Hand-over note: visit to the event rental company

They hire out equipment to trade fairs, hotels and clinics, and want a wheeled reception robot with a 27 inch portrait touchscreen. It greets visitors, answers questions and leads them through a hall. It needs a head that looks at people and two arms that greet and point; the arms carry nothing. Units go out by van every week, get leaned on and kicked, and are repaired by the crew on site.

- 500 a year, at a cost to make of about €4,500.
- At most 1.7 m high, 700 mm wide, 620 mm deep and 70 kg.
- Touch area between 500 and 1,300 mm above the floor.
- 0.8 m/s; 8 hours on a charge at an average 80 W, 24 V.
- Crosses 8 mm sills and 5° ramps, and stays put on the ramp when switched off. One person can push a dead unit away.
- Arms swing from 20° behind plumb to 45° ahead at 45°/s. The head turns 45° each way at 60°/s and nods 15° each way at 40°/s.
- Must survive, and not fall over under, 100 N on an arm or the screen. Must also survive a child's foot on the front of the base (300 N), 150 N down on the head and a 200 N slap on the emergency stop.
- Must not drive down stairs, must stop when it touches someone, and must not trap fingers at the neck.
- Indoors, 5 to 40 °C, IP20.
- The crew changes the battery in 5 minutes and the screen in 15, with hand tools.
- Their charging docks stay. Each has two sprung contacts, one above the other, 136 and 160 mm above the floor, which meet the robot's back.

The designer's answer:

**Staying upright on a small foot**

The hardest line in the brief is the 100 N push. I reckon on 63 kg, or 618 N. A pull near the tip of a hanging arm acts about 0.76 m up and makes 76 N m, or 87 with the arm raised to 45°; a push on the middle of the screen acts 0.85 m up and makes about 85 N m.

Two driven wheels on the middle line let the robot turn on the spot. My first layout adds four corner casters at x = ±146 mm. Their 18 mm trail can bring the contact in to 128 mm, which holds only 618 × 0.128 = 79 N m. So I put the drive wheels as far out as the skirt allows, 440 mm apart, and let them meet rubber buffers after 3 mm of upward travel. They then prop the robot sideways. With six casters the support is nearly an even octagon. Even where casters trail inward, its edges stay 177 mm from the middle: 618 × 0.177 = 109 N m.

A base grown to the 620 mm limit would add about 35 mm of lever, or 22 N m. I drew it at 534 × 546 mm so that visitors can stand close to the screen, which leaves a shortfall higher up. Wheels, casters and shells must move out 30 mm all round, and ballast on the chassis must bring the robot to 69 kg on the scales: 69 × 9.81 × 0.207 = 140 N m, against 115 at the top of the screen. Rocking on the springs will take much of that margin; how much is to be tested. Visitors then stand 30 mm further off, and the wheels need stronger springs for the added weight and 12 mm of droop for the foot of a ramp, where the floor then falls 229 × tan 5° / 2 = 10.0 mm away. The upper deck, the base cover and the cable runs have to be worked out again to suit.

**Sills, ramps and a dead robot**

At the foot of a 5° ramp the casters bridge the corner, and the floor falls 199 × tan 5° / 2 = 8.7 mm away under the middle. Rigid wheels would hang in the air there. Each wheel therefore slides on two 16 mm steel rods in ball bushings, with 10 mm of droop. Two springs of 59 N each, plus the wheel's own weight, put about 160 N under each tyre. At a grip of 0.6 the pair pulls 192 N. A 10 mm sill should ask about 170 N, an estimate still to be tested.

At the 70 kg limit a 5° ramp pulls 60 N back. That is 60 × 0.085 / 2 = 2.5 N m per wheel, against the hub motor's 5 N m rated. Holding takes 5.1 N m in all, and two spring-applied brakes give 8. A knob on the back frees them by cable, so a dead unit rolls. The 170 mm tyres reach 0.8 m/s at 90 rpm.

**Being touched, and seeing stairs**

The skirt and lower shells form one drum that floats 8 mm on four rubber bobbins and presses a corner switch after 3 mm at most. The bobbins give 16 N/mm together, so contact costs about 48 N. Only 5 mm of give is left, enough to stop from roughly 0.1 m/s, so the controller slows the robot to that as soon as the laser scanner, an ultrasonic sensor or the depth camera sees anything in its way within 0.6 m of the skirt, and holds it there whenever one of them fails. None of them looks straight back, so it never reverses faster than that. Two edge sensors in the scanner slot see the floor some 460 mm ahead of the nose caster; a stop from full speed should take 360 mm.

At the neck, a soft skin and a soft cuff fill the gap under the face, and the hard collar stays about 14 mm away.

**Frame, screen and shells**

Two 25 × 25 × 1.5 mm steel tubes lean back 10° from a bolted foot. A 100 N push at the screen's top edge bends them at the foot with 88 N m: 88,000 / (2 × 1,042 mm³) = 42 MPa, far below the 235 MPa of mild steel. The shells carry none of this.

For shells I weigh injection moulding against vacuum forming. At 500 a year, steel moulds for torso and base shells this large would eat the cost target, so these are 3 mm ABS, formed and routed, with 3° of draft on the torso and 1.2° or more on the base. Moulding is left to the collar, neck, arms and most of the head: smaller parts, many with screw wells or bosses. Flat parts are laser cut.

The screen could be screwed in from the front, but then its bezel must come off each time. I hang it on two pins instead, with four captive screws reached through holes in the back shell. The acrylic bezel sits on 1 mm foam tape, because at 40 °C its ends move about 0.4 mm on the glass.

**Arms and head**

An elbow would add two servos and nothing the brief asks for, so each arm has one axis. Allowing 1 kg with its centre 0.2 m out, an arm at 45° needs 1 × 9.81 × 0.2 × sin 45° = 1.4 N m. A 2 N m servo through a 2:1 spur pair gives 3.6.

The sideways pull is worse: 100 N × 0.38 m = 38 N m. On a solid 10 mm servo output that is 387 MPa. I put the servo beside the axis and give the arm its own hollow 15 mm shaft in two bearings 67 mm apart, where the stress is 38,000 / 288 = 132 MPa in C45 steel, which yields at about 305. If the arm is forced round, the servo gives way at its torque limit and a 6 mm hardened pin stops the gear. At 100 N on the tip the pin sees some 820 MPa.

Head pan uses the same servo and gear ratio. A 3 kg head at 0.12 m radius, brought to 60°/s in 0.2 s, needs about 0.23 N m of the 3.6. Tilt is direct: 3 kg set 20 mm off balance needs 0.6 N m of 2. One servo type on four axes serves the price.

**Power, cables and the order of work**

The battery is 24 V × 30 Ah = 720 Wh, which gives 9.0 hours at 80 W. It lies low and slides out backward. Two trunk runs, power and data, rise through separate grommets, and the arm and head leads pass through the hollow shafts with their plugs on. The back shell's leads lie in loops, so the shell comes off still plugged in.

Assembly runs upward: chassis and wheels, electronics, scanner deck, skirt, frame, base cover, geared axes, boards, torso front, screen, torso back, arms, head. The panels that open for service go on last. The battery is behind six screws, the base fuses behind four.

The stop button brakes the wheels and cuts the servos at once. A second later it drops the motor supply, which applies the holding brakes.

**Check against the brief**

- Size: met. 1,525 mm high with the head tilted, 611 mm wide over the arms, 555 mm deep at worst, or 615 with the larger base, within 1,700, 700 and 620.
- Mass: 63 kg estimated, 69 with the larger base and its ballast, against a limit of 70; to be weighed.
- Touch area: met, 558 to 1,147 mm, within 500 to 1,300.
- Speed: met on paper, 0.8 m/s.
- Running time: met on paper with a new battery, 9.0 hours against 8; one that has faded below 640 Wh must be replaced. The 80 W draw is to be measured.
- Sills and ramps: to be tested. Holding on the ramp is met on paper, 8 N m against 5.1; pushing a dead unit is to be tested.
- Arm and head travel: met, with stops 40° behind plumb and 60° ahead, 50° each way in pan and 17° in tilt. Speed: the torque is there, but the servo must also turn at 20 rpm under load, to be settled from its data sheet.
- 100 N without falling: met on paper near the tip of a hanging arm, 76 N m against 109. On a raised arm or the middle of the screen, 85 to 87 N m comes close to the limit once the springs let the robot rock; to be tested. Missed higher up: at the shoulder it makes 114 N m. This is the main weakness, and the reason for the larger, heavier base, which is to be tested under the same push.
- 100 N strength: met on paper for frame and shoulder shaft; arm shells, the screen's glass and the stop pin's seat in its aluminium housing to be tested.
- Foot on base, load on head, slap on stop: to be tested. A steady 200 N at the stop would tip the robot, even on the larger base: 200 × 1.12 = 224 N m against 140. This stays open: how long a slap may last must be worked out, and the buyer asked whether people will lean there.
- Stairs, contact and fingers: to be tested. The bumper alone protects only at a crawl; without the speed limits the robot could run into a visitor, so they are tested with it before release. The arms reach past the skirt, and in the model a touch on one doesn't stop the wheels yet; the servos' encoders must see to that.
- Indoor use: ventilation slots are 5 mm wide. IP20 and running at 40 °C are to be tested.
- Battery and screen times: to be tested.
- Docks: contact heights met, 136 and 160 mm.
- Van trips and kicks: not shown. The model lacks lashing points, which must be added before both are tested.
- Cost: not costed; the parts list must be priced against €4,500 before release. Formed shells, laser-cut sheet, one servo type and single-axis arms serve it.

The model that follows still stands on the small base, without ballast or the wheels' stronger springs and longer droop. All of these hold up its release: until then it could fall on a visitor.

design.py (build123d, millimetres) builds the pieces and their assembly, and ends with product, the parts list, where each made piece names the folder of its shop programs. Its other words: bodies: what moves as one, the first standing still; joins: how the copies of a body hold; joints: a tree, each at 0 in the pose drawn; stops: copies that meet at the end of a range; couples: gears, screws, belts and cables; rolls: how it runs on the floor; springs: their two ends; cables: drawn only; order: each copy with the way it comes from, and how far; show: about six seconds of the product at work; along: threaded on before the wire is fixed; yearly: how many are made in a year; spec: the ratings, loads, sizes and flows of such a product; drives: what moves each axis; tools: tool points with their payload. Part 1 of 5:

FILE: design.py
"""Wheeled reception robot with a 27 inch portrait screen, two fin arms and a pan and tilt head."""
import math
from bisect import bisect
from functools import cache
from itertools import accumulate

from build123d import *


def both(*points):
    """The points and their mirror images across x = 0."""
    return [(side * p[0], *p[1:]) for p in points for side in (1, -1)]


def grid(across, along, x=0, y=0):
    """The corners of a rectangular hole pattern about (x, y)."""
    return [(x + i * across / 2, y + j * along / 2) for j in (-1, 1) for i in (1, -1)]


def circle_of(diameter, count=4, start=45):
    """Evenly spaced points on a pitch circle."""
    return [(diameter / 2 * cos(start + 360 * k / count), diameter / 2 * sin(start + 360 * k / count)) for k in range(count)]


def sin(degrees):
    return math.sin(math.radians(degrees))


def cos(degrees):
    return math.cos(math.radians(degrees))


def tan(degrees):
    return math.tan(math.radians(degrees))


CLEAR = {3: 3.4, 4: 4.5, 5: 5.5, 6: 6.6, 8: 9}  # clearance holes
CLINCH_HOLE = {3: 4.2, 4: 5.4}
PITCH = {3: 0.5, 4: 0.7, 5: 0.8, 6: 1, 8: 1.25}
FORMED_WALL, MOULDED_WALL, FORM_DRAFT = 3, 2.5, 3
CORNER_R = 1.5  # inside the corner where two moulded walls meet

# Base shells: an oval of eight arcs in plan
BASE_HALF_W, BASE_HALF_L, BASE_FLANK_R, BASE_CORNER_R = 267, 273, 620, 180
SKIRT_Z, SKIRT_TOP, SKIRT_DRAFT, SKIRT_R, SKIRT_FLANGE = 25, 89, 7, 22, 34
SHELL_Z, SHELL_TOP, SHELL_R, SHELL_FLANGE = 90, 226, 7, 33
SHELL_DRAFT = 1.2  # upright wall
SHELL_SEAM = 1.2  # at the sides: each half slides off after four screws
# Skirt and lower shells are one floating bumper. It stands 8 proud of the base cover, presses a switch after 3 at most, and has 8 to give.
FLOAT, SHELL_SCREW_Y, SKIRT_SCREW_Z, SHELL_SCREW_Z = 8, 11, (54, 76), (110, 198)
SONAR_D, SONAR_X, SONAR_Z = 14, 148, (147, 173)
LINER_Z, LINER_T, LINER_INSET, LINER_HUMP_Y, LINER_CLEARANCE = SHELL_TOP + 1, 3, 8, 150, 18
ROOF_Z, ROOF_T, ROOF_OPENING = 260, 3, (356, 300, -20)
ROOF_TOP, COVER_INSET = ROOF_Z + ROOF_T, FLOAT
RIM_H, RIM_W, RIM_PILOT, RIM_SCREW_TURNS = 12, 15, 2.3, (5, 25, 65, 85)  # strips bonded inside the cover's rim take the roof's screws
RIM_LIFT = 0.3  # the strips are bonded so far proud of the trimmed rim, and are what bears on the roof
RIM_INSET = COVER_INSET + FORMED_WALL + RIM_H * tan(FORM_DRAFT) + 0.1
COVER_GAP, SEAM, GLUE_GAP, INLAY_GAP = 1, 0.8, 0.15, 0.2
INLAY_FLANGE_T = 1.5  # window, slot insert and diffusers stop on a flange behind their shell
COVER_ROWS = [  # height, half width, front, back, fullness in front and behind
    *[(ROOF_TOP + RIM_LIFT + rise, BASE_HALF_W - inset, inset - BASE_HALF_L, BASE_HALF_L - inset, 2.7, 2.7) for rise in (0, RIM_H, 2 * RIM_H) for inset in [COVER_INSET + rise * tan(FORM_DRAFT)]],
    (310, 255, -248, 259, 3.0, 2.7),
    (342, 251, -215, 245, 3.9, 2.6),
    (380, 245, -175, 219, 6.5, 2.5),  # falls 8 toward the torso's corners, for draft
    (420, 228, -130, 180, 4.5, 2.5),
    (450, 203, -112, 132, 3.0, 2.5),
    (470, 167, -94, 72, 2.7, 2.5),
    (480, 120, -78, -4, 2.5, 2.5),
]

# Torso: x across, y up its lean from the shoulder axis, z out of the screen
SHOULDER_Y, SHOULDER_Z, LEAN = 70, 1143, 10
TORSO = Location((0, SHOULDER_Y, SHOULDER_Z)) * Rot(90 - LEAN, 0, 0)
BARREL_R, TORSO_HALF_W, TORSO_EDGE_R, FRONT_END = 110, 200, 9, -812
BACK_DEPTH, BACK_EDGE_R, BACK_END = 70, 40, -722
SCREEN_ACTIVE, SCREEN_Y, SCREEN_OPENING = (336, 598), -313, (356, 618, 14)
WINDOW, WINDOW_Y, WINDOW_FLANGE, WINDOW_BEVEL = (82, 18), -660, 4, 2
MIC_SLOT, MIC_Y, MIC_FLANGE = (116, 9), 22, 3
MIC_PORTS, MIC_PORT_D = both((14, 0), (42, 0)), 2.5
NECK_NOTCH_W, NECK_NOTCH_R, NECK_NOTCH_Y, SHOULDER_HOLE = 158, 12, (71, 92), 44
DOOR_OPENING, DOOR_Y, STOP_PAD_D, STOP_Z = (216, 470, 20), -370, 56, -BARREL_R - 1
STOP_HOLE = 22.3  # IEC 60947-5-1, 22 mm
STRIP_R, STRIP_H, STRIP_EDGE_R, STRIP_END, STRIP_FOOT_W = 106, 26, 20, -744, 58
BOSS_R, BOSS_H, BOSS_BLEND = 72, 12, 6
STRIP_GAP, STRIP_HOLE = 1, 5  # seam and screw holes take up 1 mm of the frame's error
BALL_D, BALL_H, BALL_DEPTH = 6, 21, 6.2  # the studs that the strips clip on
LIGHT_LINE, LIGHT_FLANGE, DIFFUSER_H = ((-76, -705, 4.5), (-48, -92, 10)), 1.5, 4.5  # centre and radius of each end
COLLAR_W, COLLAR_L, COLLAR_TOP, COLLAR_R, DISH_R, DISH_Z = 228, 166, 132, 111, 63, 103
# The collar's top is a soft skin, which hangs free round the neck and gives way to a finger. The hard dish under it stays 14 from the face at every pan and tilt
SKIN_T, SKIN_HOLE, DISH_FLARE = 1.5, 136, 50
COLLAR_SEAM, DISH_BLEND = 1, 4
CAMERA_D, CAMERA_Z = 10, 91

# Arms: x along the fin from the shoulder axis, z outward
ARM_X, ARM_POSE, ARM_BARREL_R, ARM_BARREL_Z = 240, 15, 65, 1
ARM_ROWS = [  # along, across, inner and outer face, fullness, parting
    (-72, -72, 72, 9, 61, 2.5, 31),
    (60, -69, 69, 8, 64, 2.4, 31),
    (130, -62, 62, 8, 63, 2.4, 31),
    (200, -52, 52, 8, 57, 2.3, 29),
    (270, -41, 41, 7, 46, 2.2, 25),
    (340, -29, 29, 5, 32, 2.2, 18),
    (415, -18, 18, 1, 18, 2.2, 9),
]
ARM_ENDS = dict(start=(72, "dome"), end=(18, "dome"))
LEAF_SPAN, LEAF_HALF_W, LEAF_RIM, LEAF_T = (-115, 262), 39, 6, 1.5
LENS_T, LENS_BED = 1.5, 3  # the lens lies in a rebate
ARM_SCREWS = [(10, 48, 42), (10, -48, 42), (300, 0, 26)]  # where the halves meet
ARM_LAMP_SPAN, ARM_LAMP_X, ARM_LAMP_Z, FELT = (24, 214), (85, 195), 26, (122, 112, 3.5)  # the felt is squeezed to 3
ARM_FLOOR, ARM_PLATE_D, ARM_PLATE_T, ARM_PLATE_HOLES = ARM_BARREL_Z + MOULDED_WALL, 116, 5, circle_of(104, 6, 0)

# Head: origin on the tilt axis, where the pan axis meets it
TILT_Z = 1350
HEAD = Location((0, SHOULDER_Y, TILT_Z))
FACE_Z, FACE_HALF_W, FACE_HALF_H, FACE_DEPTH, FACE_WALL = 27, 135, 108, 132, 3
FACE_TOP, THROAT_R = 93, 58
VISOR_W, VISOR_Z, VISOR_T = (246, 222), (-13, 88), 1.5
HELMET_Y, HELMET_Z, HELMET_R, HELMET_FRONT, HELMET_BACK = 8, 7, 152, 170, 198
HELMET_RIM = [(-175, 102), (-140, 82), (-101, 63), (-75, 52), (-38, 41), (8, 36), (80, 45), (220, 72)]
CROWN_Z, CROWN_TILT = 127, 6
CROWN_PEG, CROWN_PEG_TURNS = (4, 2), (35, 145, 235, 305)  # four pegs centre the crown
CROWN_PLANE = Plane((0, 0, CROWN_Z), (1, 0, 0), (0, sin(CROWN_TILT), cos(CROWN_TILT)))
EAR_Z, EAR_D, EAR_CAP_D, EAR_X = 22, 76, 62, (115, 132, 139)
NECK_R, NECK_STEM_R, NECK_FOOT, NECK_TOP = 85, 24, -99, -47
CUFF_R, CUFF_TOP, CUFF_EDGE_R, CUFF_WALL, CUFF_GRIP = 62, -86, 6, 2, 0.8  # the neck's foot is soft and hollow, and fills the dish
CUFF_FOOT = SHOULDER_Z + DISH_Z + 1.5 - TILT_Z

# Chassis and running gear
CHASSIS_Z, CHASSIS_T, PLATE_T, DECK_Z, DECK_T, UPPER_Z = 83, 6, 4, 219, 3, 256
CHASSIS_TOP, DECK_TOP, UPPER_TOP = CHASSIS_Z + CHASSIS_T, DECK_Z + DECK_T, UPPER_Z + PLATE_T
EDGE_BREAK = 0.3  # on both faces of the chassis plate and the upper deck, which hands and cables meet
WHEEL_D, WHEEL_W, TRACK, AXLE_D, AXLE_FLATS, BUMP, DROOP = 170, 46, 440, 16, 14, 3, 10
BRAKE_D, BRAKE_W, BRAKE_LEVER = 76, 15, 54
LEVER_W, LEVER_T = 12, 3  # the release lever, and the lug across from it on which its cable's sheath stops
AXLE_Z = WHEEL_D / 2
CARRIER_X, CARRIER_W, CARRIER_L, CARRIER_EAR, CLAMP_L, CLAMP_PITCH, CLAMP_GAP, CAP_H = 162, 34, 138, (18, 48), 50, 34, 1, 18
ROD_D, ROD_TOP_D, ROD_COLLAR_D, ROD_COLLAR_H, ROD_PITCH, BUMPER_D, BUMPER_T = 16, 15, 22, 4, 104, 26, 4
BUSH_D, BUSH_L, BUSH_FLOOR, ROD_PASSAGE = 28, 70, 3, 18  # LM16LUU, on a shoulder
# 59 N each: 160 N under a wheel, with its own weight. At a grip of 0.6 the two pull 190 N, and a 10 mm sill asks 170 of the nose caster.
SPRING = dict(wire=2.5, outer=35, active_coils=9, free_length=132, fitted_length=DECK_Z - AXLE_Z - CARRIER_EAR[1])
# The drive wheels stand as far out as the skirt allows, and meet their buffers after 3 mm, so that they prop the robot sideways.
CASTER_D, CASTER_TRAIL, CASTER_PLATE, CASTER_PATTERN, CASTER_ROOM = 63, 18, (58, 70, 4), (42, 54), 54
CASTERS = grid(292, 336) + [(0, -199), (0, 199)]
RODS, POSTS, HANGERS = grid(2 * CARRIER_X, ROD_PITCH), grid(384, 200), grid(190, 452)
SKIRT_MOUNT = (15, 20, 8)  # across, high, stud: the bumper floats on four of these, 16 N/mm in all
CASTER_HOLES = [hole for x, y in CASTERS for hole in grid(*CASTER_PATTERN, x, y)]
LINER_HOLES, ROOF_HOLES = both((125, -195), (215, -40), (215, 40), (150, 125)), both((188, -145), (188, -25))
SHELL_BRACKET_W, SHELL_BRACKET_END, DECK_INSET = 40, 8, 16
DECK_ARMS = [(50, 120, x, y) for x, y in both((62, -194))] + [(100, 40, x, y) for x, y in grid(402, 120)]  # the upper deck reaches out under the cover's rim
CORNER_ARM = (76, 36, 52, 42)  # long, wide, its middle inside the outline, and its way from x
HARNESS_HOLES, HARNESS_D, LEAD_HOLE_D = both((75, -70)), 25, 16
BATTERY, BATTERY_Y, PAD_T, TRAY_T, TRAY_W, STRAP_W = (180, 180, 102), 127, 6, 1.5, 228, 110
PAD_SQUEEZE, PACK_ROOM, SIDE_PAD, TRAY_LIP, BUFFER = 2, 3.5, (100, 46, 5), 58, (100, 18, 5)  # the pack slides in from behind, with foam on every side
BATTERY_Z, STRAP_H = CHASSIS_TOP + TRAY_T + PAD_T - PAD_SQUEEZE, PAD_T - PAD_SQUEEZE + BATTERY[2] + PACK_ROOM
PACK_SOCKET = (-40, BATTERY[1] / 2 + 14, 88)
STRAP_HOLES = grid(210, 80, 0, BATTERY_Y)
DRIVER, DRIVER_Y, DRIVER_PATTERN = (150, 96, 32), -86, (140, 60)
POWER_BOARD, POWER_Y, POWER_HOLES, BOARD_T, STANDOFF_H = (176, 80), -186, grid(166, 70) + [(12, -22), (-8, 35)], 1.6, 8
POWER_SPACERS = [(x, y + POWER_Y) for x, y in POWER_HOLES]
POWER_PLUGS = {"battery": (-72, 21.5), "driver": (72, 21.5), "switch": (-78, 3), "converter": (-64, 3), "dock": (-18, -16), "socket": (-2, -16), "stop": (66, 4), "bus": (80, -14), "brake": (80, -25), "enable": (68, -26),
               **{f"sonar {k}": (x, -34) for k, x in enumerate((-48, -35, -7, 7, 35, 48), 1)}, "bumper 1": (21, -34), "bumper 2": (-21, -34), "floor 1": (62, -34), "floor 2": (-62, -34)}
SWITCH_INSET, SWITCH_PITCH, SWITCH_H, SWITCH_GAP = 25, 20, 10, 1  # a bumper switch looks out of each corner
FLOOR_SENSORS = both((208, -114, 90), (68, 212, 0))  # x, y, turn: ahead of each tyre, and behind the casters for backing at 0.1 m/s
# Two edge sensors look out of the scanner slot. They see the floor at x = 280, 460 ahead of the nose caster; a stop from 0.8 m/s takes 360.
EDGE_SENSOR, EDGE_INSET, EDGE_TURN, EDGE_DIP = (28, 18, 8), 39, 70, 30
LEAD_HOLES, BASE_TIES = both((194, -150), (150, 222)), grid(456, 140)
SCANNER_Y, SCANNER_Z, SCANNER_W, SCANNER_D, SCANNER_PATTERN, SCANNER_BRACKET_HOLES = -200, 178, 60, 52, 44, grid(116, 30)
SCANNER_NUTS = [(x, y + SCANNER_Y) for x, y in SCANNER_BRACKET_HOLES]
BRACKET_T = 2
DOCK_Z, DOCK_SOCKET_X, RECEIVER_Z, RELEASE_AT, RECEIVER_D, BUTTON_D = 148, 58, 190, (140, 190), 18, 16  # on the back shell, which is the battery's hatch too
STOP_Y, STOP_HAT_Z, HATCH_POST, HATCH_POST_X = 247, 113, (16, 36), 104
STOP_HAT = (110, STOP_Y - BATTERY_Y - BATTERY[1] / 2 - PACK_ROOM, 20)  # across, deep, high
HATCH_POSTS = both((HATCH_POST_X, STOP_Y - HATCH_POST[0] / 2))
BLOCK, CONTACT, CONTACT_PITCH, CONTACT_HOLES = (70, 4, 15), (60, 12, 3), 24, both((20, 0))
CONVERTER, NAVIGATOR, CASE_PATTERN, CASES = (116, 64, 32), (116, 64, 38), (106, 44), both((151, 128))  # on either side of the battery
CASE_HOLES = [hole for x, y in CASES for hole in grid(*CASE_PATTERN[::-1], x, y)]

# Frame and what it carries
TUBE, TUBE_WALL, UPRIGHT_X, UPRIGHT_Z, CROSS_Y = 25, 1.5, 150, 47.5, (-700, -150)
UPRIGHT_FRONT, UPRIGHT_BACK = UPRIGHT_Z + TUBE / 2, UPRIGHT_Z - TUBE / 2
FOOT, FOOT_Y, FOOT_PATTERN, FOOT_WINDOW, GUSSET = (350, 186), -70, (240, 160), (200, 130, 15), (125, 126)
FOOT_DOWELS, DOWEL_D, PIN_GRIP = both((FOOT_PATTERN[0] / 2, FOOT_Y)), 6, 0.02
FOOT_HOLES, FOOT_TOP, TOP_Z = grid(*FOOT_PATTERN, 0, FOOT_Y), UPPER_TOP + PLATE_T, 1185
FRAME_BOLTS, RIVET_NUT = both(*[(UPRIGHT_X, SCREEN_Y + step) for step in (-200, 0, 200)]), (6, 9)
FRAME_PINS, FRAME_PIN = grid(2 * UPRIGHT_X, 200, 0, SCREEN_Y), (4, 32)  # rails and tray hang on these until they are screwed
SCREEN, SCREEN_R, SCREEN_Z, SCREEN_PAD, SCREEN_PATTERN, BEZEL_T = (354, 616, 39), 13, UPRIGHT_FRONT + BRACKET_T, 4, (340, 360), 4  # it comes out through its opening
SCREEN_SOCKETS = (-70, -580), (9.5, -262)
BEZEL_BEVEL, SCREEN_ACCESS = 3, 9  # a driver reaches its captive screws through the back shell
GLASS_Z, TAPE_T, TAPE_INSET = SCREEN_Z + SCREEN_PAD + SCREEN[2], 1, 1  # foam tape lets the bezel grow on the glass when it warms
SCREEN_PIN, SCREEN_PINS = (6, 16), both((SCREEN_PATTERN[0] / 2, 120))  # it hangs on these, in a hole of one rail and a slot of the other
CAGE_HOLE, CAGE_D, CAGE_L, CAGE_FLOOR, CAGE_STROKE = 8, 11, 13, 1, 7.5  # the retainer of a captive screw
RAIL_L, RAIL_LIP_Z, SIDE_SCREW_Z, SIDE_SCREW_Y = 560, 92, 79, (-190, 0, 190)
DEPTH_CAMERA, DEPTH_HOLES, DEPTH_PLATE_HOLES = (90, 25, 25), both((30, 0)), both((35, CROSS_Y[0]))
DEPTH_TILT = 30  # 20 below level: with a field of 58 degrees it sees the floor from 0.33 m ahead of the skirt
DEPTH_AT = Pos(0, WINDOW_Y + 6, BARREL_R - 10) * Rot(DEPTH_TILT, 0, 0) * Pos(0, 0, -DEPTH_CAMERA[2])
TRAY, DOOR, DOOR_T = (330, 540), (290, 530, 20), 3
ANTENNAS, TIE_X, TRAY_TIES, TIE_H = both((144, -300)), {"supply": -92, "stop": 112, "network": -118}, both((110, -300)), 8.5
DOOR_HOLES, FANS, SPEAKERS, FAN_PATTERN = grid(256, 490, 0, DOOR_Y), both((55, -545)), both((55, -285)), 50
BACK_HOLES = grid(256, 240, 0, DOOR_Y)  # the back shell has screws of its own
COMPUTER, COMPUTER_AT, COMPUTER_PATTERN = (146, 102), (0, -370), (138, 94)
AMPLIFIER, AMPLIFIER_AT, AMPLIFIER_PATTERN = (80, 56), (65, -480), (72, 48)
HUB_BOARD, HUB_AT, HUB_PATTERN = (116, 84), (-50, -485), (106, 74)
HUB_PLUGS = {"supply": (-42, 27), "stop": (12, 24), "bus": (33, -35), **{name: (-33.7, 10 - 11 * k) for k, name in enumerate(("screen", "computer", "voice"))},
             **{name: (48, 14 - 12 * k) for k, name in enumerate(("left shoulder", "right shoulder", "head pan", "head tilt"))},
             **{name: (10 * k - 41, -35) for k, name in enumerate(("side lamp 1", "side lamp 2", "arm lamp 1", "arm lamp 2", "ear lamps", "fan 1", "fan 2"))}}
TRAY_STANDOFFS = grid(*COMPUTER_PATTERN, *COMPUTER_AT) + grid(*AMPLIFIER_PATTERN, *AMPLIFIER_AT) + grid(*HUB_PATTERN, *HUB_AT)

# The three geared axes: z runs outward from the outer face of the frame's plate, x toward the servo
MODULE, WHEEL_TEETH, PINION_TEETH, BACKLASH, GEAR_W, GEAR_Z = 1.25, 48, 24, 0.1, 8, -17
CENTRES = MODULE * (WHEEL_TEETH + PINION_TEETH) / 2
SHOULDER_BEARING, NECK_BEARING, IDLER_BEARING = (15, 17.9, 24, 5), (25, 28.8, 37, 7), (5, 7.6, 13, 4)  # bore, inner ring, outside, width: 6802, 6805, F695
GRIP = 0.01  # a bearing's seat is so much smaller than its outer ring: M7
HOUSING_D, FLANGE_T, SPIGOT_D, SPIGOT_L, HOUSING_HOLES = 62, 10, 41, 3.5, circle_of(52)
SHOULDER_X = UPRIGHT_X + TUBE / 2 + PLATE_T
SHOULDER_L = TORSO_HALF_W + STRIP_H + BOSS_H - FORMED_WALL - SHOULDER_X
NECK_Z = TOP_Z + PLATE_T
NECK_L = SHOULDER_Z + DISH_Z - MOULDED_WALL - NECK_Z
SHAFT_END, SHAFT_BORE, NECK_BORE, HUB_D, HUB_HOLES = -30, 9, 16, 40, circle_of(30)  # the bores pass their leads' plugs: JST PH; JST XH 4 and micro-USB
# A shoulder's steel gear sits on a hexagon, the neck's on two flats, and a nut clamps each with both inner rings and their spacer. The servo gives way
# at its torque limit and goes on counting; the stop pin then takes the push: 100 N at a fin's tip bends it with 820 MPa, and presses the hexagon with 135.
GEAR_HEX, HEX_PLAY, FLAT_DEPTH, GEAR_PLAY, END_FLOAT = 13, 0.1, 1, 0.04, 0.1
SHOULDER_NUT, NECK_NUT = (12, 1, 21, 7.6), (20, 1, 32, 9.6)  # thread, pitch, outside, height
STOP_R, STOP_PIN_D, STOP_SWING = 24, 6, 50
SERVO, SERVO_END, HORN_D, HORN_H, HORN_HOLES, SERVO_PLATE_T = (58, 34, 44), 14, 22, 6, circle_of(15), 3
SERVO_HOLES, SPACER_HOLES, SPACER_L = grid(48, 26, SERVO[0] / 2 - SERVO_END), grid(48, 50, SERVO[0] / 2 - SERVO_END), 16
SERVO_SOCKET_X = 25

# Inside the head
YOKE_Z, YOKE_HALF_W, YOKE_DEPTH, YOKE_T, YOKE_TOP = -66, 40, 50, 3, 55  # flat bar 50 x 3
YOKE_DOWEL, YOKE_DOWELS, BALL_BOSSES = (4, 10), circle_of(30, 2, 90), both((29.5, 0))  # it lies on the shaft's face, and carries the neck ball
YOKE_DOWEL_HOLE, YOKE_SLOT_L = YOKE_DOWEL[0] + 0.05, 5  # one dowel locates it in a hole, the other clocks it in a slot; both slip in after plating
CHEEK_X, SKULL_TOP, SKULL_FRONT, SKULL_BACK, HELMET_SPACER = YOKE_HALF_W - YOKE_T + HORN_H, 64, -68, 92, 30
HELMET_SEAT = SKULL_TOP + HELMET_SPACER
CHEEK = [(-54, SKULL_TOP + 1), (-54, 30), (-16, -16), (16, -16), (76, 46), (76, SKULL_TOP + 1)]
TILT_STOP, TILT_STOP_Z = 17, 42  # at this angle a screw's shank on each cheek meets the edge of the yoke
TILT_STOPS = [(TILT_STOP_Z, side * (YOKE_DEPTH / 2 + 2 + TILT_STOP_Z * sin(TILT_STOP)) / cos(TILT_STOP)) for side in (1, -1)]
DISPLAY, DISPLAY_Z, DISPLAY_WINDOW = (165, 100, 6), 28, (156, 78, 8, 0, 34)
DISPLAY_HOLES, FACE_HOLES, NAPE_HOLES, HELMET_HOLES = grid(140, 46, 0, 25), grid(186, 46, 0, 25), both((25, 40)), grid(48, 100, 0, 10)


# ---------------------------------------------------------------- features that many pieces use

def slab(sketch, low, high, at=Plane.XY):
    """A sketch drawn out from one height to another."""
    return Solid.extrude(at.offset(low) * sketch.face(), at.z_dir * (high - low))


def peg(point, diameter, root, tip, at=Plane.XY, draft=0):
    """A round boss or core pin from height root to height tip, where it has this diameter."""
    plane = Plane(at.from_local_coords((*point[:2], root)), at.x_dir, at.z_dir * math.copysign(1, tip - root))
    length = abs(tip - root)
    return Solid.make_cone(diameter / 2 + length * tan(draft), diameter / 2, length, plane) if draft else Solid.make_cylinder(diameter / 2, length, plane)


def drill(points, diameter, low=-1, high=10, at=Plane.XY):
    """Takes plain holes out of the piece that is being built."""
    add([peg(point, diameter, low, high, at) for point in points], mode=Mode.SUBTRACT)


def drilled_depth(size, depth):
    return depth + 3 * PITCH[size]


def tap(points, size, depth, at):
    """Takes blind tapped holes, with the drill's point, out of the piece; the plane's z looks out of the metal."""
    core, deep = (size - PITCH[size]) / 2, drilled_depth(size, depth)
    outline = [(0, 1), (size / 2, 1), (size / 2, -depth), (core, -depth), (core, -deep), (0, -deep - core / tan(59))]
    hole = Solid.revolve(Face(Wire.make_polygon([(r, 0, z) for r, z in outline])), 360, Axis.Z)
    add([at.location * Pos(x, y) * hole for x, y in points], mode=Mode.SUBTRACT)


def holes(points, diameter):
    """Takes round holes out of the sketch that is being drawn."""
    with Locations(*points):
        Circle(diameter / 2, mode=Mode.SUBTRACT)


def rounded_rectangle(width, height, radius, x=0, y=0):
    with BuildSketch(mode=Mode.PRIVATE) as shape:
        with Locations((x, y)):
            RectangleRounded(width, height, radius)
    return shape.sketch


def stadium(length, width, x=0, y=0):
    with BuildSketch(mode=Mode.PRIVATE) as shape:
        with Locations((x, y)):
            SlotOverall(length, width)
    return shape.sketch


def half_section(outside, inside=None):
    """The half section of a round piece about z, from (diameter, z) along its outside and along its bore, both rising."""
    inside = inside or [(0, outside[0][1]), (0, outside[-1][1])]
    return Face(Wire.make_polygon([(d / 2, 0, z) for d, z in outside + inside[::-1]]))


def chamfered(diameter, low, high, edge=0.5):
    """A plain length of bar with both ends chamfered; a negative edge gives a bore with its lead-ins."""
    return [(diameter - 2 * edge, low), (diameter, low + abs(edge)), (diameter, high - abs(edge)), (diameter - 2 * edge, high)]


def folded(points, thickness):
    """The section of a bent sheet, inside radius one thickness: one face runs through the points, and the metal lies to their left."""
    path = [Vector(p) for p in points]
    lefts = [(b - a).normalized().rotate(Axis.Z, 90) for a, b in zip(path, path[1:])]
    sides = list(zip([lefts[0], *lefts], [*lefts, lefts[-1]]))
    other = [p + (a + b) * (thickness / (1 + a.dot(b))) for p, (a, b) in zip(path, sides)]
    with BuildSketch(mode=Mode.PRIVATE) as strip:
        add(Face(Wire.make_polygon(path + other[::-1])))
        for p, q, (a, b) in list(zip(path, other, sides))[1:-1]:
            inner, outer = (q, p) if a.cross(b).Z > 0 else (p, q)
            fillet(strip.vertices().sort_by_distance(inner)[0], thickness)
            fillet(strip.vertices().sort_by_distance(outer)[0], 2 * thickness)
    return strip.sketch


def gear_outline(teeth):
    """Involute teeth of 20 degrees; the first stands on +x."""
    pitch = MODULE * teeth / 2
    base, root, tip = pitch * cos(20), pitch - 1.25 * MODULE, pitch + MODULE

    def flank(radius, side, k):
        pressure = math.acos(min(base / radius, 1))
        half = (math.pi * MODULE / 2 - BACKLASH) / (2 * pitch) + tan(20) - math.radians(20) - math.tan(pressure) + pressure
        return Vector(radius, 0).rotate(Axis.Z, 360 * k / teeth + side * math.degrees(half))

    with BuildSketch(mode=Mode.PRIVATE) as wheel:
        with BuildLine():
            for k in range(teeth):
                ThreePointArc(*(flank(r, -1, k) for r in (root, pitch, tip)))
                Line(flank(tip, -1, k), flank(tip, 1, k))
                ThreePointArc(*(flank(r, 1, k) for r in (tip, pitch, root)))
                Line(flank(root, 1, k), flank(root, -1, k + 1))
        make_face()
    return wheel.sketch


FACING_BACK = Plane((0, 0, 0), (-1, 0, 0), (0, 1, 0))  # y up, z along +y
FACING_DOWN = Plane((0, 0, 0), (1, 0, 0), (0, 0, -1))


# ---------------------------------------------------------------- the skin, from which the shells are cut

def section(x, y0, y1, z0, z1, n, mid, slope, side):
    """The outline across X at x: y0 to y1 wide at height mid, z0 to z1 high. n: 2 an ellipse, 3 full, 6 nearly square; (above, below) if they differ. Both halves lean in from mid by slope, the draft."""
    y, half, edges = (y0 + y1) / 2, (y1 - y0) / 2, []
    for high, power in zip((z1 - mid, z0 - mid), n if isinstance(n, tuple) else (n, n)):
        if abs(high) < 1e-6:
            edges.append(Edge.make_line((x, y1, mid), (x, y0, mid)))
            continue
        lean = min(slope * abs(high), 0.6 * half)
        turns = [k * math.pi / 400 for k in range(401)]
        rise = [abs(math.sin(t)) ** (2 / power) if 0 < k < 400 else 0 for k, t in enumerate(turns)]
        fine = [Vector(x, y + (half - lean * r) * math.copysign(abs(math.cos(t)) ** (2 / power), math.cos(t)), mid + high * r) for t, r in zip(turns, rise)]
        run = [0, *accumulate((b - a).length for a, b in zip(fine, fine[1:]))]
        spots = [(bisect(run, s := run[-1] * k / 12) - 1, s) for k in range(1, 12)]
        points = [fine[0], *(fine[i] + (fine[i + 1] - fine[i]) * ((s - run[i]) / (run[i + 1] - run[i])) for i, s in spots), fine[-1]]
        ways = [Vector(0, -lean, way * high).normalized() * (run[-1] / 12) for way in (1, -1)]
        edges.append(Edge.make_spline(points, ways, parameters=list(range(13)), scale=False))
    return Wire([edges[side < 0], Edge.make_line((x, y0, mid), (x, y1, mid))] if side else edges)


def rounded(s, depth, how):
    """Rows that close the end s over depth: a "dome", a barrel about "y" or "z" (which narrows at its tip, for draft), or "flat" with an edge of that radius."""
    x, y0, y1, z0, z1, n, mid = s
    y, out = (y0 + y1) / 2, []
    for f in (0.12, 0.2, 0.3, 0.4, 0.5, 0.6, 0.7, 0.8, 0.87, 0.93, 0.97, 0.99, 1):
        fy, fz = {"dome": (f, f), "y": (1, f), "z": (f, 1 - (1 - f) ** 4 * 1.3), "flat": (1, 1)}[how]
        edge = abs(depth) * (1 - f) * (how == "flat")
        out.append((x + depth * (1 - math.sqrt(1 - f * f)), y + (y0 - y) * fy + edge, y + (y1 - y) * fy - edge, mid + (z0 - mid) * fz + edge, mid + (z1 - mid) * fz - edge, n, mid))
    return out


def even(rows):
    """Rows at even steps, on curves that pass through the given ones and never overshoot them: a loft through uneven sections bulges."""
    flat = [(*r[:5], *(r[5] if isinstance(r[5], tuple) else (r[5], r[5])), r[6]) for r in rows]
    steps = [math.hypot(b[0] - a[0], max(abs(v - u) for u, v in zip(a[1:5], b[1:5]))) for a, b in zip(flat, flat[1:])]
    rates = [[(v - u) / h for u, v in zip(a, b)] for a, b, h in zip(flat, flat[1:], steps)]
    slopes = [rates[0], *([2 * p * q / (p + q) if p * q > 0 else 0 for p, q in zip(a, b)] for a, b in zip(rates, rates[1:])), rates[-1]]
    out, count = [], min(max(round(sum(steps) / 15), 20), 40)
    for i in range(count):
        s, k = i * sum(steps) / (count - 1), 0
        while k < len(steps) - 1 and s > steps[k]:
            s, k = s - steps[k], k + 1
        t, h = s / steps[k], steps[k]
        r = [(1 + 2 * t) * (1 - t) ** 2 * a + t * (1 - t) ** 2 * h * p + t * t * (3 - 2 * t) * b + t * t * (t - 1) * h * q for a, b, p, q in zip(flat[k], flat[k + 1], slopes[k], slopes[k + 1])]
        out.append((*r[:5], (r[5], r[6]), r[7]))
    return out


def laid(rows, wall, start, end, past):
    rows = [(*r[:5], r[5] if len(r) > 5 else 2.5, r[6] if len(r) > 6 else (r[3] + r[4]) / 2) for r in rows]
    if wall:
        slope = lambda k, i: (rows[min(k + 1, len(rows) - 1)][i] - rows[max(k - 1, 0)][i]) / (rows[min(k + 1, len(rows) - 1)][0] - rows[max(k - 1, 0)][0])
        rows = [(r[0], *(r[i] + wall * math.hypot(1, slope(k, i)) * (1 if i % 2 else -1) for i in range(1, 5)), *r[5:]) for k, r in enumerate(rows)]
    for way, how in ((1, start), (-1, end)):
        first, rest = (rows[0], rows[1:]) if way > 0 else (rows[-1], rows[-2::-1])
        first = (first[0] + way * (wall if how else -past * bool(wall)), *first[1:])
        rows = ((rounded(first, way * max(how[0] - wall, 1), how[1]) if how else [first]) + rest)[::way]
    return even(rows)


def body(rows, wall=0.0, start=None, end=None, side=0, past=1.0, draft=1.5, at=Plane.XY):
    """A smooth solid along X through rows (x, y0, y1, z0, z1, n, mid); n and mid may be left off; mid = z0 (a flat bottom) is for solid bodies with square or dome ends only.
    start, end: (depth, "dome", "y", "z" or "flat") closes that end inside the first or last x, round or with an edge radius, and the next row lies further in than depth; None cuts it square and leaves it open.
    With wall: the room inside, which runs past an open end. side: 1 or -1 gives only what lies above or below mid; a room then reaches 1 past it, so that a half shell is the one less the other. at: where X, Y and Z lie."""
    rows = [(*r[:6], r[6] - side * bool(wall)) for r in laid(rows, wall, start, end, past)]
    near = [(rows[max(k - 1, 0)], rows[min(k + 1, len(rows) - 1)]) for k in range(len(rows))]
    steep = [min(math.hypot(1, max(abs(b[1] - a[1]), abs(b[2] - a[2])) / (b[0] - a[0])), 4) for a, b in near]
    return Solid.make_loft([at * section(*r, math.tan(math.radians(draft)) * s, side) for r, s in zip(rows, steep)])


def corner_centre():
    """The centre of the base's corner arc, which touches both flank arcs."""
    side, end = Vector(BASE_HALF_W - BASE_FLANK_R, 0), Vector(0, BASE_HALF_L - BASE_FLANK_R)
    chord = end - side
    return (side + end) / 2 + Vector(-chord.Y, chord.X).normalized() * math.sqrt((BASE_FLANK_R - BASE_CORNER_R) ** 2 - chord.length ** 2 / 4)


def oval(inset=0):
    """The plan of the base, set in by so much all round."""
    flank, corner = BASE_FLANK_R - inset, BASE_CORNER_R - inset
    a, b = (c + (corner_centre() - c).normalized() * flank for c in (Vector(BASE_HALF_W - BASE_FLANK_R, 0), Vector(0, BASE_HALF_L - BASE_FLANK_R)))
    joints = [(a.X, a.Y), (b.X, b.Y), (-b.X, b.Y), (-a.X, a.Y), (-a.X, -a.Y), (-b.X, -b.Y), (b.X, -b.Y), (a.X, -a.Y)]
    with BuildSketch(mode=Mode.PRIVATE) as plan:
        with BuildLine():
            for k, start in enumerate(joints):
                RadiusArc(start, joints[(k + 1) % 8], -(flank if k % 2 else corner))
        make_face()
    return plan.sketch


@cache
def on_oval(inset, turn):
    """The point of the base's plan, set in by so much, that lies this way from its middle."""
    ray = Edge.make_line((0, 0), (2 * BASE_HALF_L * cos(turn), 2 * BASE_HALF_L * sin(turn)))
    return oval(inset).face().outer_wire().closest_points(ray)[0]


def corner_places(inset, turn=45):
    """In each corner of the base, so far inside its outline; -y looks out, so many degrees from x."""
    x, y, _ = corner_centre() + Vector(cos(turn), sin(turn)) * (BASE_CORNER_R - inset)
    return [Pos(u, v) * Rot(0, 0, math.copysign(90 + math.copysign(turn, v), u)) for u, v in grid(2 * x, 2 * y)]


def shell_side(z, wall=0):
    """The left side of the skirt or lower shell at this height, or a plane so far inside it; z looks out."""
    widest, draft = (SHELL_Z, SHELL_DRAFT) if z > SKIRT_TOP else (SKIRT_TOP, -SKIRT_DRAFT)
    return Plane((BASE_HALF_W - (z - widest) * tan(draft) - 0.04, 0, z), (0, 1, 0), (cos(draft), 0, sin(draft))).offset(-wall)


SHELL_SCREWS = both((SHELL_SCREW_Y, 0))
SKIRT_FACES, SHELL_FACES = ([Plane(Rot(0, 0, turn) * shell_side(z).location) for turn in (0, 180) for z in heights] for heights in (SKIRT_SCREW_Z, SHELL_SCREW_Z))


def shell_radius(x, z):
    """How the lower shell is curved in front and behind."""
    on_corner = abs(x) > corner_centre().X * BASE_FLANK_R / (BASE_FLANK_R - BASE_CORNER_R)
    return (BASE_CORNER_R if on_corner else BASE_FLANK_R) - (z - SHELL_Z) * tan(SHELL_DRAFT)


def shell_face(x, z, way):
    """A place on the front (way -1) or the back (way 1) of the lower shell; z looks out, and y up."""
    radius = shell_radius(x, z)
    u, v = (math.copysign(corner_centre().X, x), corner_centre().Y) if radius < BASE_CORNER_R else (0, BASE_HALF_L - BASE_FLANK_R)
    out = Vector(x - u, way * math.sqrt(radius ** 2 - (x - u) ** 2))
    return Plane(Vector(u, way * v, z) + out, (-out.Y, out.X, 0), out.normalized() + Vector(0, 0, tan(SHELL_DRAFT)))


def sonar_planes():
    """Where the ultrasonic transducers sit."""
    return [shell_face(x, z, -1) for x in (-SONAR_X, 0, SONAR_X) for z in SONAR_Z]


CONTACT_FACES = [shell_face(0, DOCK_Z + side * CONTACT_PITCH / 2, 1) for side in (1, -1)]
FITTINGS = {"switch": (-DOCK_SOCKET_X, DOCK_Z, BUTTON_D + 0.5), "socket": (DOCK_SOCKET_X, DOCK_Z, 8.2), "receiver": (0, RECEIVER_Z, RECEIVER_D + 0.5), "release": (*RELEASE_AT, BUTTON_D + 0.5)}  # x, z, hole
BACK_SHELL_HOLES = [(shell_face(x, z, 1), [(0, 0)], hole) for x, z, hole in FITTINGS.values()] + [(plane, CONTACT_HOLES, CLEAR[3]) for plane in CONTACT_FACES]


@cache
def skirt_body(wall=0, past=0):
    """The skirt as a solid, or with wall the room in it, which runs past its rim."""
    with BuildPart(mode=Mode.PRIVATE) as tub:
        with BuildSketch(Plane.XY.offset(SKIRT_TOP + past)):
            add(oval(wall / cos(SKIRT_DRAFT) - past * tan(SKIRT_DRAFT)))
        extrude(amount=SKIRT_Z + wall - SKIRT_TOP - past, taper=SKIRT_DRAFT)
        fillet(tub.faces().sort_by(Axis.Z)[0].edges(), SKIRT_R - wall)
    return tub.part


@cache
def lower_body(wall=0, past=0):
    with BuildPart(mode=Mode.PRIVATE) as drum:
        with BuildSketch(Plane.XY.offset(SHELL_Z - past)):
            add(oval(wall - past * tan(SHELL_DRAFT)))
        extrude(amount=SHELL_TOP - wall - SHELL_Z + past, taper=SHELL_DRAFT)
        fillet(drum.faces().sort_by(Axis.Z)[-1].edges(), SHELL_R - wall)
    return drum.part


def full_oval(half_w, half_l, n, turn):
    return Vector(half_w * cos(turn), half_l * sin(turn)) * (abs(cos(turn)) ** n + abs(sin(turn)) ** n) ** (-1 / n)


@cache
def rim_shift(turn):
    """What brings the cover's lowest row onto the plan of the base."""
    _, half_w, _, half_l, n, _ = COVER_ROWS[0]
    point = full_oval(half_w, half_l, n, turn)
    return on_oval(COVER_INSET, math.degrees(math.atan2(point.Y, point.X))) - point


def cover_point(t, turn):
    """On the base cover: t runs through its rows, turn goes round it."""
    k = min(max(int(t), 0), len(COVER_ROWS) - 2)
    rows = [[2 * a - b for a, b in zip(*COVER_ROWS[:2])], *COVER_ROWS, [2 * a - b for a, b in zip(*COVER_ROWS[:-3:-1])]]
    u = t - k
    weights = [(1 - u) ** 3 / 6, (3 * u ** 3 - 6 * u * u + 4) / 6, (-3 * u ** 3 + 3 * u * u + 3 * u + 1) / 6, u ** 3 / 6]
    z, half, front, back, n_front, n_back = (sum(w * row[i] for w, row in zip(weights, rows[k:k + 4])) for i in range(6))
    n = n_back + (n_front - n_back) * (1 - math.tanh(3 * sin(turn))) / 2
    near_rim = (1 + cos(min(max(t - 1, 0), 3) * 60)) / 2
    return full_oval(half, (back - front) / 2, n, turn) + rim_shift(turn) * near_rim + Vector(0, (front + back) / 2, z)


@cache
def cover_body(wall=0, past=0):
    """The dome over the base, lofted through level rings; with wall, the room under it."""
    last, rings = len(COVER_ROWS) - 1, []
    for k in range(3 * last + 1):
        points = []
        for turn in range(90, 450, 6):
            point = cover_point(k / 3, turn)
            up = cover_point(k / 3 + 0.01, turn) - cover_point(k / 3 - 0.01, turn)
            point -= (cover_point(k / 3, turn + 1) - cover_point(k / 3, turn - 1)).cross(up).normalized() * wall
            if k in (0, 3 * last):
                point += up * ((COVER_ROWS[k // 3][0] - (wall if k else past) - point.Z) / up.Z)
            points.append(point)
        rings.append(Wire([Edge.make_spline(points, periodic=True, parameters=list(range(61)))]))
    return Solid.make_loft(rings)


def drafted_sides(wall, way):
    """All that lies between the torso's side walls, on the front (way 1) or the back (way -1) of their parting."""
    half = TORSO_HALF_W - wall
    with BuildSketch(mode=Mode.PRIVATE) as wedge:
        Polygon(*[(side * (half - depth * tan(FORM_DRAFT)), way * depth) for side, depth in ((1, -60), (1, 150), (-1, 150), (-1, -60))][::way], align=None)
    return slab(wedge.sketch, -200, 900, Plane.XZ)


@cache
def front_body(wall=0, past=0):
    """The front of the torso: flat, then over the shoulders' barrel. Its lower end is open, so the room runs on there."""
    radius, end = BARREL_R - wall, FRONT_END - 2 * past
    with BuildPart(mode=Mode.PRIVATE) as tray:
        with BuildSketch(Plane.YZ):
            with BuildLine():
                Polyline((0, radius), (end, radius), (end - 2 * past, -past), (radius, -past), *[(radius, 0)] * bool(past))
                RadiusArc((radius, 0), (0, radius), -radius)
            make_face()
        extrude(amount=TORSO_HALF_W + 10, both=True)
        add(drafted_sides(wall, 1), mode=Mode.INTERSECT)
        fillet([e for e in tray.edges() if abs(e.center().X) > 150 and e.center().Z > 60 and e.center().Y > end + 50], TORSO_EDGE_R - wall)
    return tray.part


@cache
def back_body(wall=0, past=0):
    """The back of the torso: the shoulders' barrel, and a shallower tray below it."""
    radius, end = BARREL_R - wall, BACK_END - 2 * past
    with BuildPart(mode=Mode.PRIVATE) as barrel:
        with BuildSketch(Plane.YZ):
            with BuildLine():
                ThreePointArc((-radius, 0), (0, -radius), (radius, 0))
                Polyline((radius, 0), *[(radius, past), (-radius, past)] * bool(past), (-radius, 0))
            make_face()
        extrude(amount=TORSO_HALF_W + 10, both=True)
        add(drafted_sides(wall, -1), mode=Mode.INTERSECT)
        fillet([e for e in barrel.edges() if abs(e.center().X) > 150 and e.center().Z < -60], TORSO_EDGE_R - wall)
    with BuildPart(mode=Mode.PRIVATE) as tray:
        with BuildSketch(Plane.YZ):
            Polygon((0, past), (end - 2 * past, past), (end, wall - BACK_DEPTH), (0, wall - BACK_DEPTH), align=None)
        extrude(amount=TORSO_HALF_W + 10, both=True)
        add(drafted_sides(wall, -1), mode=Mode.INTERSECT)
        fillet(tray.edges().filter_by(Axis.Y).group_by(Axis.Z)[0], BACK_EDGE_R - wall)
        pad = peg((0, 0), STOP_PAD_D - 2 * wall * tan(35), STOP_Z + 16, STOP_Z + wall, draft=20)  # a flat for the stop button
        add([barrel.part, pad.fillet(8 - wall, pad.edges().sort_by(Axis.Z)[:1])])
    return tray.part


def strip_outline(inset=0):
    """A side strip: a disc round the shoulder, and a tail down the front edge. x runs to the back."""
    with BuildSketch(mode=Mode.PRIVATE) as outline:
        with BuildLine():
            foot = Vector(STRIP_FOOT_W - STRIP_R, STRIP_END)
            crotch = Vector(0, -STRIP_R)
            ThreePointArc(crotch, (0, STRIP_R), (-STRIP_R, 0))
            Polyline((-STRIP_R, 0), (-STRIP_R, STRIP_END), foot, crotch)
        make_face()
        fillet(outline.vertices().group_by(Axis.Y)[0], STRIP_EDGE_R + 4)
        fillet(outline.vertices().sort_by_distance(crotch)[0], 140)
        if inset:
            offset(amount=-inset)
    return outline.sketch


@cache
def strip_body(wall=0, past=0):
    low = -BARREL_R * tan(FORM_DRAFT) - past
    with BuildPart(mode=Mode.PRIVATE) as pod:
        with BuildSketch(Plane.XY.offset(low)):
            add(strip_outline(wall - past * tan(FORM_DRAFT)))
        extrude(amount=STRIP_H - wall - low, dir=(0, 0, 1), taper=FORM_DRAFT)
        fillet(pod.faces().sort_by(Axis.Z)[-1].edges(), STRIP_EDGE_R - wall)
        with BuildSketch(Plane.XY.offset(STRIP_H - wall)):
            Circle(BOSS_R - wall * (1 - tan(5)) / cos(5))
        extrude(amount=BOSS_H, taper=5)
        fillet(pod.faces().sort_by(Axis.Z)[-1].edges(), 5 - wall)
        fillet(pod.faces().filter_by(Plane.XY).sort_by(Axis.Z)[-2].inner_wires()[0].edges(), BOSS_BLEND + wall)
    return pod.part

def light_line(grow=0):
    """The tapered slot of a side light."""
    (x0, y0, r0), (x1, y1, r1) = LIGHT_LINE
    a, b, r0, r1 = Vector(x0, y0), Vector(x1, y1), r0 + grow, r1 + grow
    along = (b - a).normalized()
    out = [along.rotate(Axis.Z, side * (90 + math.degrees(math.asin((r1 - r0) / (b - a).length)))) for side in (1, -1)]
    with BuildSketch(mode=Mode.PRIVATE) as slot:
        with BuildLine():
            ThreePointArc(a + out[0] * r0, a - along * r0, a + out[1] * r0)
            Line(a + out[1] * r0, b + out[1] * r1)
            ThreePointArc(b + out[1] * r1, b + along * r1, b + out[0] * r1)
            Line(b + out[0] * r1, a + out[0] * r0)
        make_face()
    return slot.sketch


def collar_top(depth=0):
    """All that lies so far under the collar's curved top."""
    return peg((0, COLLAR_TOP - COLLAR_R), 2 * (COLLAR_R - depth), -COLLAR_W, COLLAR_W, Plane.YZ)


@cache
def collar_body(wall=0):
    """The collar with its skin, before the barrel and the dish are taken out of it; origin on the shoulder axis."""
    with BuildPart(mode=Mode.PRIVATE) as saddle:
        with BuildSketch(Plane.XY.offset(60 - wall)):
            RectangleRounded(COLLAR_W - 2 * wall, COLLAR_L - 2 * wall, 11 - wall)
        extrude(amount=80, taper=3)
        add(collar_top(wall and wall + SKIN_T), mode=Mode.INTERSECT)
        fillet(saddle.faces().sort_by(Axis.Z)[-1].edges(), 5 - wall)
    return saddle.part


@cache
def dish(wall=0):
    """The hollow in the collar in which the neck stands."""
    with BuildPart(mode=Mode.PRIVATE) as cup:
        with BuildSketch(Plane.XY.offset(DISH_Z - wall)):
            Circle(DISH_R + wall * (1 - sin(DISH_FLARE)) / cos(DISH_FLARE))
        extrude(amount=45, taper=-DISH_FLARE)
        fillet(cup.faces().sort_by(Axis.Z)[0].edges(), 6 + wall)
    return cup.part


@cache
def arm_body(side, wall=0.0):
    return body(ARM_ROWS, wall, side=side, **ARM_ENDS)


@cache
def arm_barrel(wall=0):
    """The drum on the inner half that faces the shoulder."""
    with BuildPart(mode=Mode.PRIVATE) as drum:
        with BuildSketch(Plane.XY.offset(ARM_BARREL_Z + wall)):
            Circle(ARM_BARREL_R - wall)
        extrude(amount=ARM_ROWS[0][6] - ARM_BARREL_Z - 2 - wall + 2.5 * bool(wall), taper=-2)
        fillet(drum.faces().sort_by(Axis.Z)[0].edges(), 4 - wall)
    return drum.part


@cache
def arm_hull(wall=0):
    """The inner half and its drum, blended where they meet; with wall, the room in them."""
    with BuildPart(mode=Mode.PRIVATE) as hull:
        add([arm_body(-1, wall), arm_barrel(wall)])
        fillet(hull.faces().filter_by(GeomType.CONE).edges().filter_by(GeomType.BSPLINE), CORNER_R + wall)
    return hull.part


def leaf(inset=0):
    """The outline of an arm's light."""
    a, b = LEAF_SPAN
    radius = ((b - a) ** 2 / 4 + LEAF_HALF_W ** 2) / (2 * LEAF_HALF_W)
    with BuildSketch(mode=Mode.PRIVATE) as outline:
        for side, mode in ((1, Mode.ADD), (-1, Mode.INTERSECT)):
            with Locations(((a + b) / 2, side * (radius - LEAF_HALF_W))):
                Circle(radius - inset, mode=mode)
        fillet(outline.vertices().sort_by(Axis.X)[0], 27 - inset)
        fillet(outline.vertices().sort_by(Axis.X)[-1], 9 - inset)
    return outline.sketch


@cache
def face_body(way, wall=0):
    """The head under its helmet: a full oval, of which the front (way -1) or the back (way 1) is used."""
    with BuildPart(mode=Mode.PRIVATE) as egg:
        Sphere(100, rotation=(0, 0, -90 * way))
        scale(by=tuple((size - wall) / 100 for size in (FACE_HALF_W, FACE_DEPTH, FACE_HALF_H)))
    return Pos(0, 0, FACE_Z) * egg.part


def visor_outline(inset=0):
    """Seen from the front: x across, y up."""
    (top, bottom), (low, high) = VISOR_W, VISOR_Z
    with BuildSketch(mode=Mode.PRIVATE) as outline:
        Polygon((-bottom / 2, low), (bottom / 2, low), (top / 2, 42), (85, high), (-85, high), (-top / 2, 42), align=None)
        fillet(outline.vertices(), 20)
        if inset:
            offset(amount=-inset)
    return outline.sketch


@cache
def helmet_body(wall=0):
    """Helmet and crown together: an egg about a line along y, longer and fuller behind."""
    with BuildPart(mode=Mode.PRIVATE) as egg:
        with BuildSketch(Plane((0, HELMET_Y, HELMET_Z), (0, 1, 0), (-1, 0, 0))):
            with BuildLine():
                back, front, radius = HELMET_BACK - wall, HELMET_FRONT - wall, HELMET_R - wall
                reach = [(t, (abs(cos(t)) ** n + sin(t) ** n) ** (-1 / n)) for t in range(0, 181, 6) for n in [2.9 if t < 90 else 2]]
                Spline([((back if t < 90 else front) * r * cos(t), radius * r * sin(t)) for t, r in reach], tangents=((0, 1), (0, -1)))
                Line((-front, 0), (back, 0))
            make_face()
        revolve(axis=Axis((0, 0, HELMET_Z), (0, 1, 0)))
    return egg.part


@cache
def under_brim():
    """All that lies below the helmet's rim."""
    with BuildPart(mode=Mode.PRIVATE) as below:
        with BuildSketch(Plane.YZ):
            with BuildLine():
                Spline(HELMET_RIM)
                (y0, z0), (y1, z1) = HELMET_RIM[0], HELMET_RIM[-1]
                Polyline((y1, z1), (y1 + 60, z1), (y1 + 60, -200), (y0 - 60, -200), (y0 - 60, z0), (y0, z0))
            make_face()
        extrude(amount=220, both=True)
    return below.part


# ---------------------------------------------------------------- base shells

def skirt_opening():
    """The hole in the skirt's floor, with a bay for each wheel and caster and a lug for each hanger."""
    with BuildSketch(mode=Mode.PRIVATE) as opening:
        add(oval(SKIRT_FLANGE))
        with Locations(*CASTERS):
            Circle(CASTER_ROOM)
        add(rounded_rectangle(TRACK + WHEEL_W + 2 * FLOAT - 2, WHEEL_D - 10, 16))
        with Locations(*[(x, math.copysign(abs(y) + 15, y)) for x, y in HANGERS]):
            SlotOverall(54, 24, rotation=90, mode=Mode.SUBTRACT)
        offset(amount=-5)
        offset(amount=5)
    return opening.sketch


@cache
def make_skirt():
    with BuildPart() as skirt:
        add(skirt_body())
        add(skirt_body(FORMED_WALL, 5), mode=Mode.SUBTRACT)
        add(slab(skirt_opening(), SKIRT_Z - 1, SKIRT_Z + 10), mode=Mode.SUBTRACT)
        drill(HANGERS, CLEAR[4], SKIRT_Z - 1, SKIRT_Z + 10)
        for plane in SKIRT_FACES:
            drill(SHELL_SCREWS, CLEAR[4], -6, 1, plane)
    return skirt.part


@cache
def lower_drum():
    """Both halves of the lower shell, before they are parted."""
    with BuildPart(mode=Mode.PRIVATE) as shell:
        add(lower_body())
        add(lower_body(FORMED_WALL, 5), mode=Mode.SUBTRACT)
        add(slab(oval(SHELL_FLANGE), SHELL_TOP - 10, SHELL_TOP + 1), mode=Mode.SUBTRACT)
        for plane in SHELL_FACES:
            drill(SHELL_SCREWS, CLEAR[4], -6, 1, plane)
    return shell.part


@cache
def make_lower_shell_front():
    with BuildPart() as shell:
        add(lower_drum())
        split(bisect_by=Plane.XZ.offset(SHELL_SEAM / 2))
        for plane in sonar_planes():
            drill([(0, 0)], SONAR_D, -8, 2, plane)
    return shell.part


@cache
def make_lower_shell_back():
    with BuildPart() as shell:
        add(lower_drum())
        split(bisect_by=FACING_BACK.offset(SHELL_SEAM / 2))
        for plane, points, diameter in BACK_SHELL_HOLES:
            drill(points, diameter, -8, 2, plane)
    return shell.part


@cache
def liner_hump(wall=0):
    """The raised part of the slot liner, which closes the scanner slot behind."""
    inset = wall * (1 - sin(5)) / cos(5)
    with BuildPart(mode=Mode.PRIVATE) as hump:
        with BuildSketch(Plane.XY.offset(LINER_T - wall)) as plan:
            add(oval(LINER_INSET + 12 + inset))
            split(bisect_by=Plane.XZ.offset(-LINER_HUMP_Y - inset), keep=Keep.BOTTOM)
            fillet(plan.vertices().group_by(Axis.Y)[0], 20 - inset)
        extrude(amount=ROOF_Z - 2 - LINER_Z - LINER_T, dir=(0, 0, 1), taper=5)
        fillet(hump.faces().sort_by(Axis.Z)[-1].edges(), 8 - wall)
    return hump.part


@cache
def make_slot_liner():
    with BuildPart() as liner:
        with BuildSketch():
            add(oval(LINER_INSET))
            holes(LINER_HOLES, CLEAR[4])
            holes(POSTS + RODS, LINER_CLEARANCE)
            holes(HARNESS_HOLES, HARNESS_D + 9)
            holes([(0, SCANNER_Y)], SCANNER_D + 4)
        extrude(amount=LINER_T, dir=(0, 0, 1))
        add(liner_hump())
        fillet(liner.faces().filter_by(Plane.XY).sort_by(Axis.Z)[1].inner_wires().sort_by(SortBy.LENGTH)[-1].edges(), 1.5)
        add(liner_hump(LINER_T), mode=Mode.SUBTRACT)
    return liner.part


RIM_HOLES = [tuple(on_oval(RIM_INSET + RIM_W / 2, turn))[:2] for turn in RIM_SCREW_TURNS]
RIM_SCREWS = [point for x, y in RIM_HOLES for point in grid(2 * x, 2 * y)]
SENSOR_HOLES, EDGE_SENSORS = both((SWITCH_PITCH / 2, 0)), corner_places(EDGE_INSET, EDGE_TURN)[:2]


def sensor_holes(places):
    return [tuple((place * Pos(hole)).position)[:2] for place in places for hole in SENSOR_HOLES]


@cache
def make_rim_strip():
    """A quarter of the ring inside the cover's rim."""
    with BuildPart() as strip:
        with BuildSketch():
            add(oval(RIM_INSET))
            add(oval(RIM_INSET + RIM_W), mode=Mode.SUBTRACT)
            with Locations((1, 1)):
                Rectangle(BASE_HALF_W, BASE_HALF_L, align=Align.MIN, mode=Mode.INTERSECT)
            holes(RIM_HOLES, RIM_PILOT)
        extrude(amount=RIM_H, dir=(0, 0, 1))
    return strip.part


@cache
def make_slot_roof():
    with BuildPart() as roof:
        with BuildSketch():
            add(oval(COVER_INSET))
            add(rounded_rectangle(*ROOF_OPENING[:2], 6, 0, ROOF_OPENING[2]), mode=Mode.SUBTRACT)
            holes(ROOF_HOLES, CLEAR[4])
            holes(RIM_SCREWS + sensor_holes(EDGE_SENSORS), CLEAR[3])
            holes(POSTS, 16)
        extrude(amount=ROOF_T, dir=(0, 0, 1))
    return roof.part
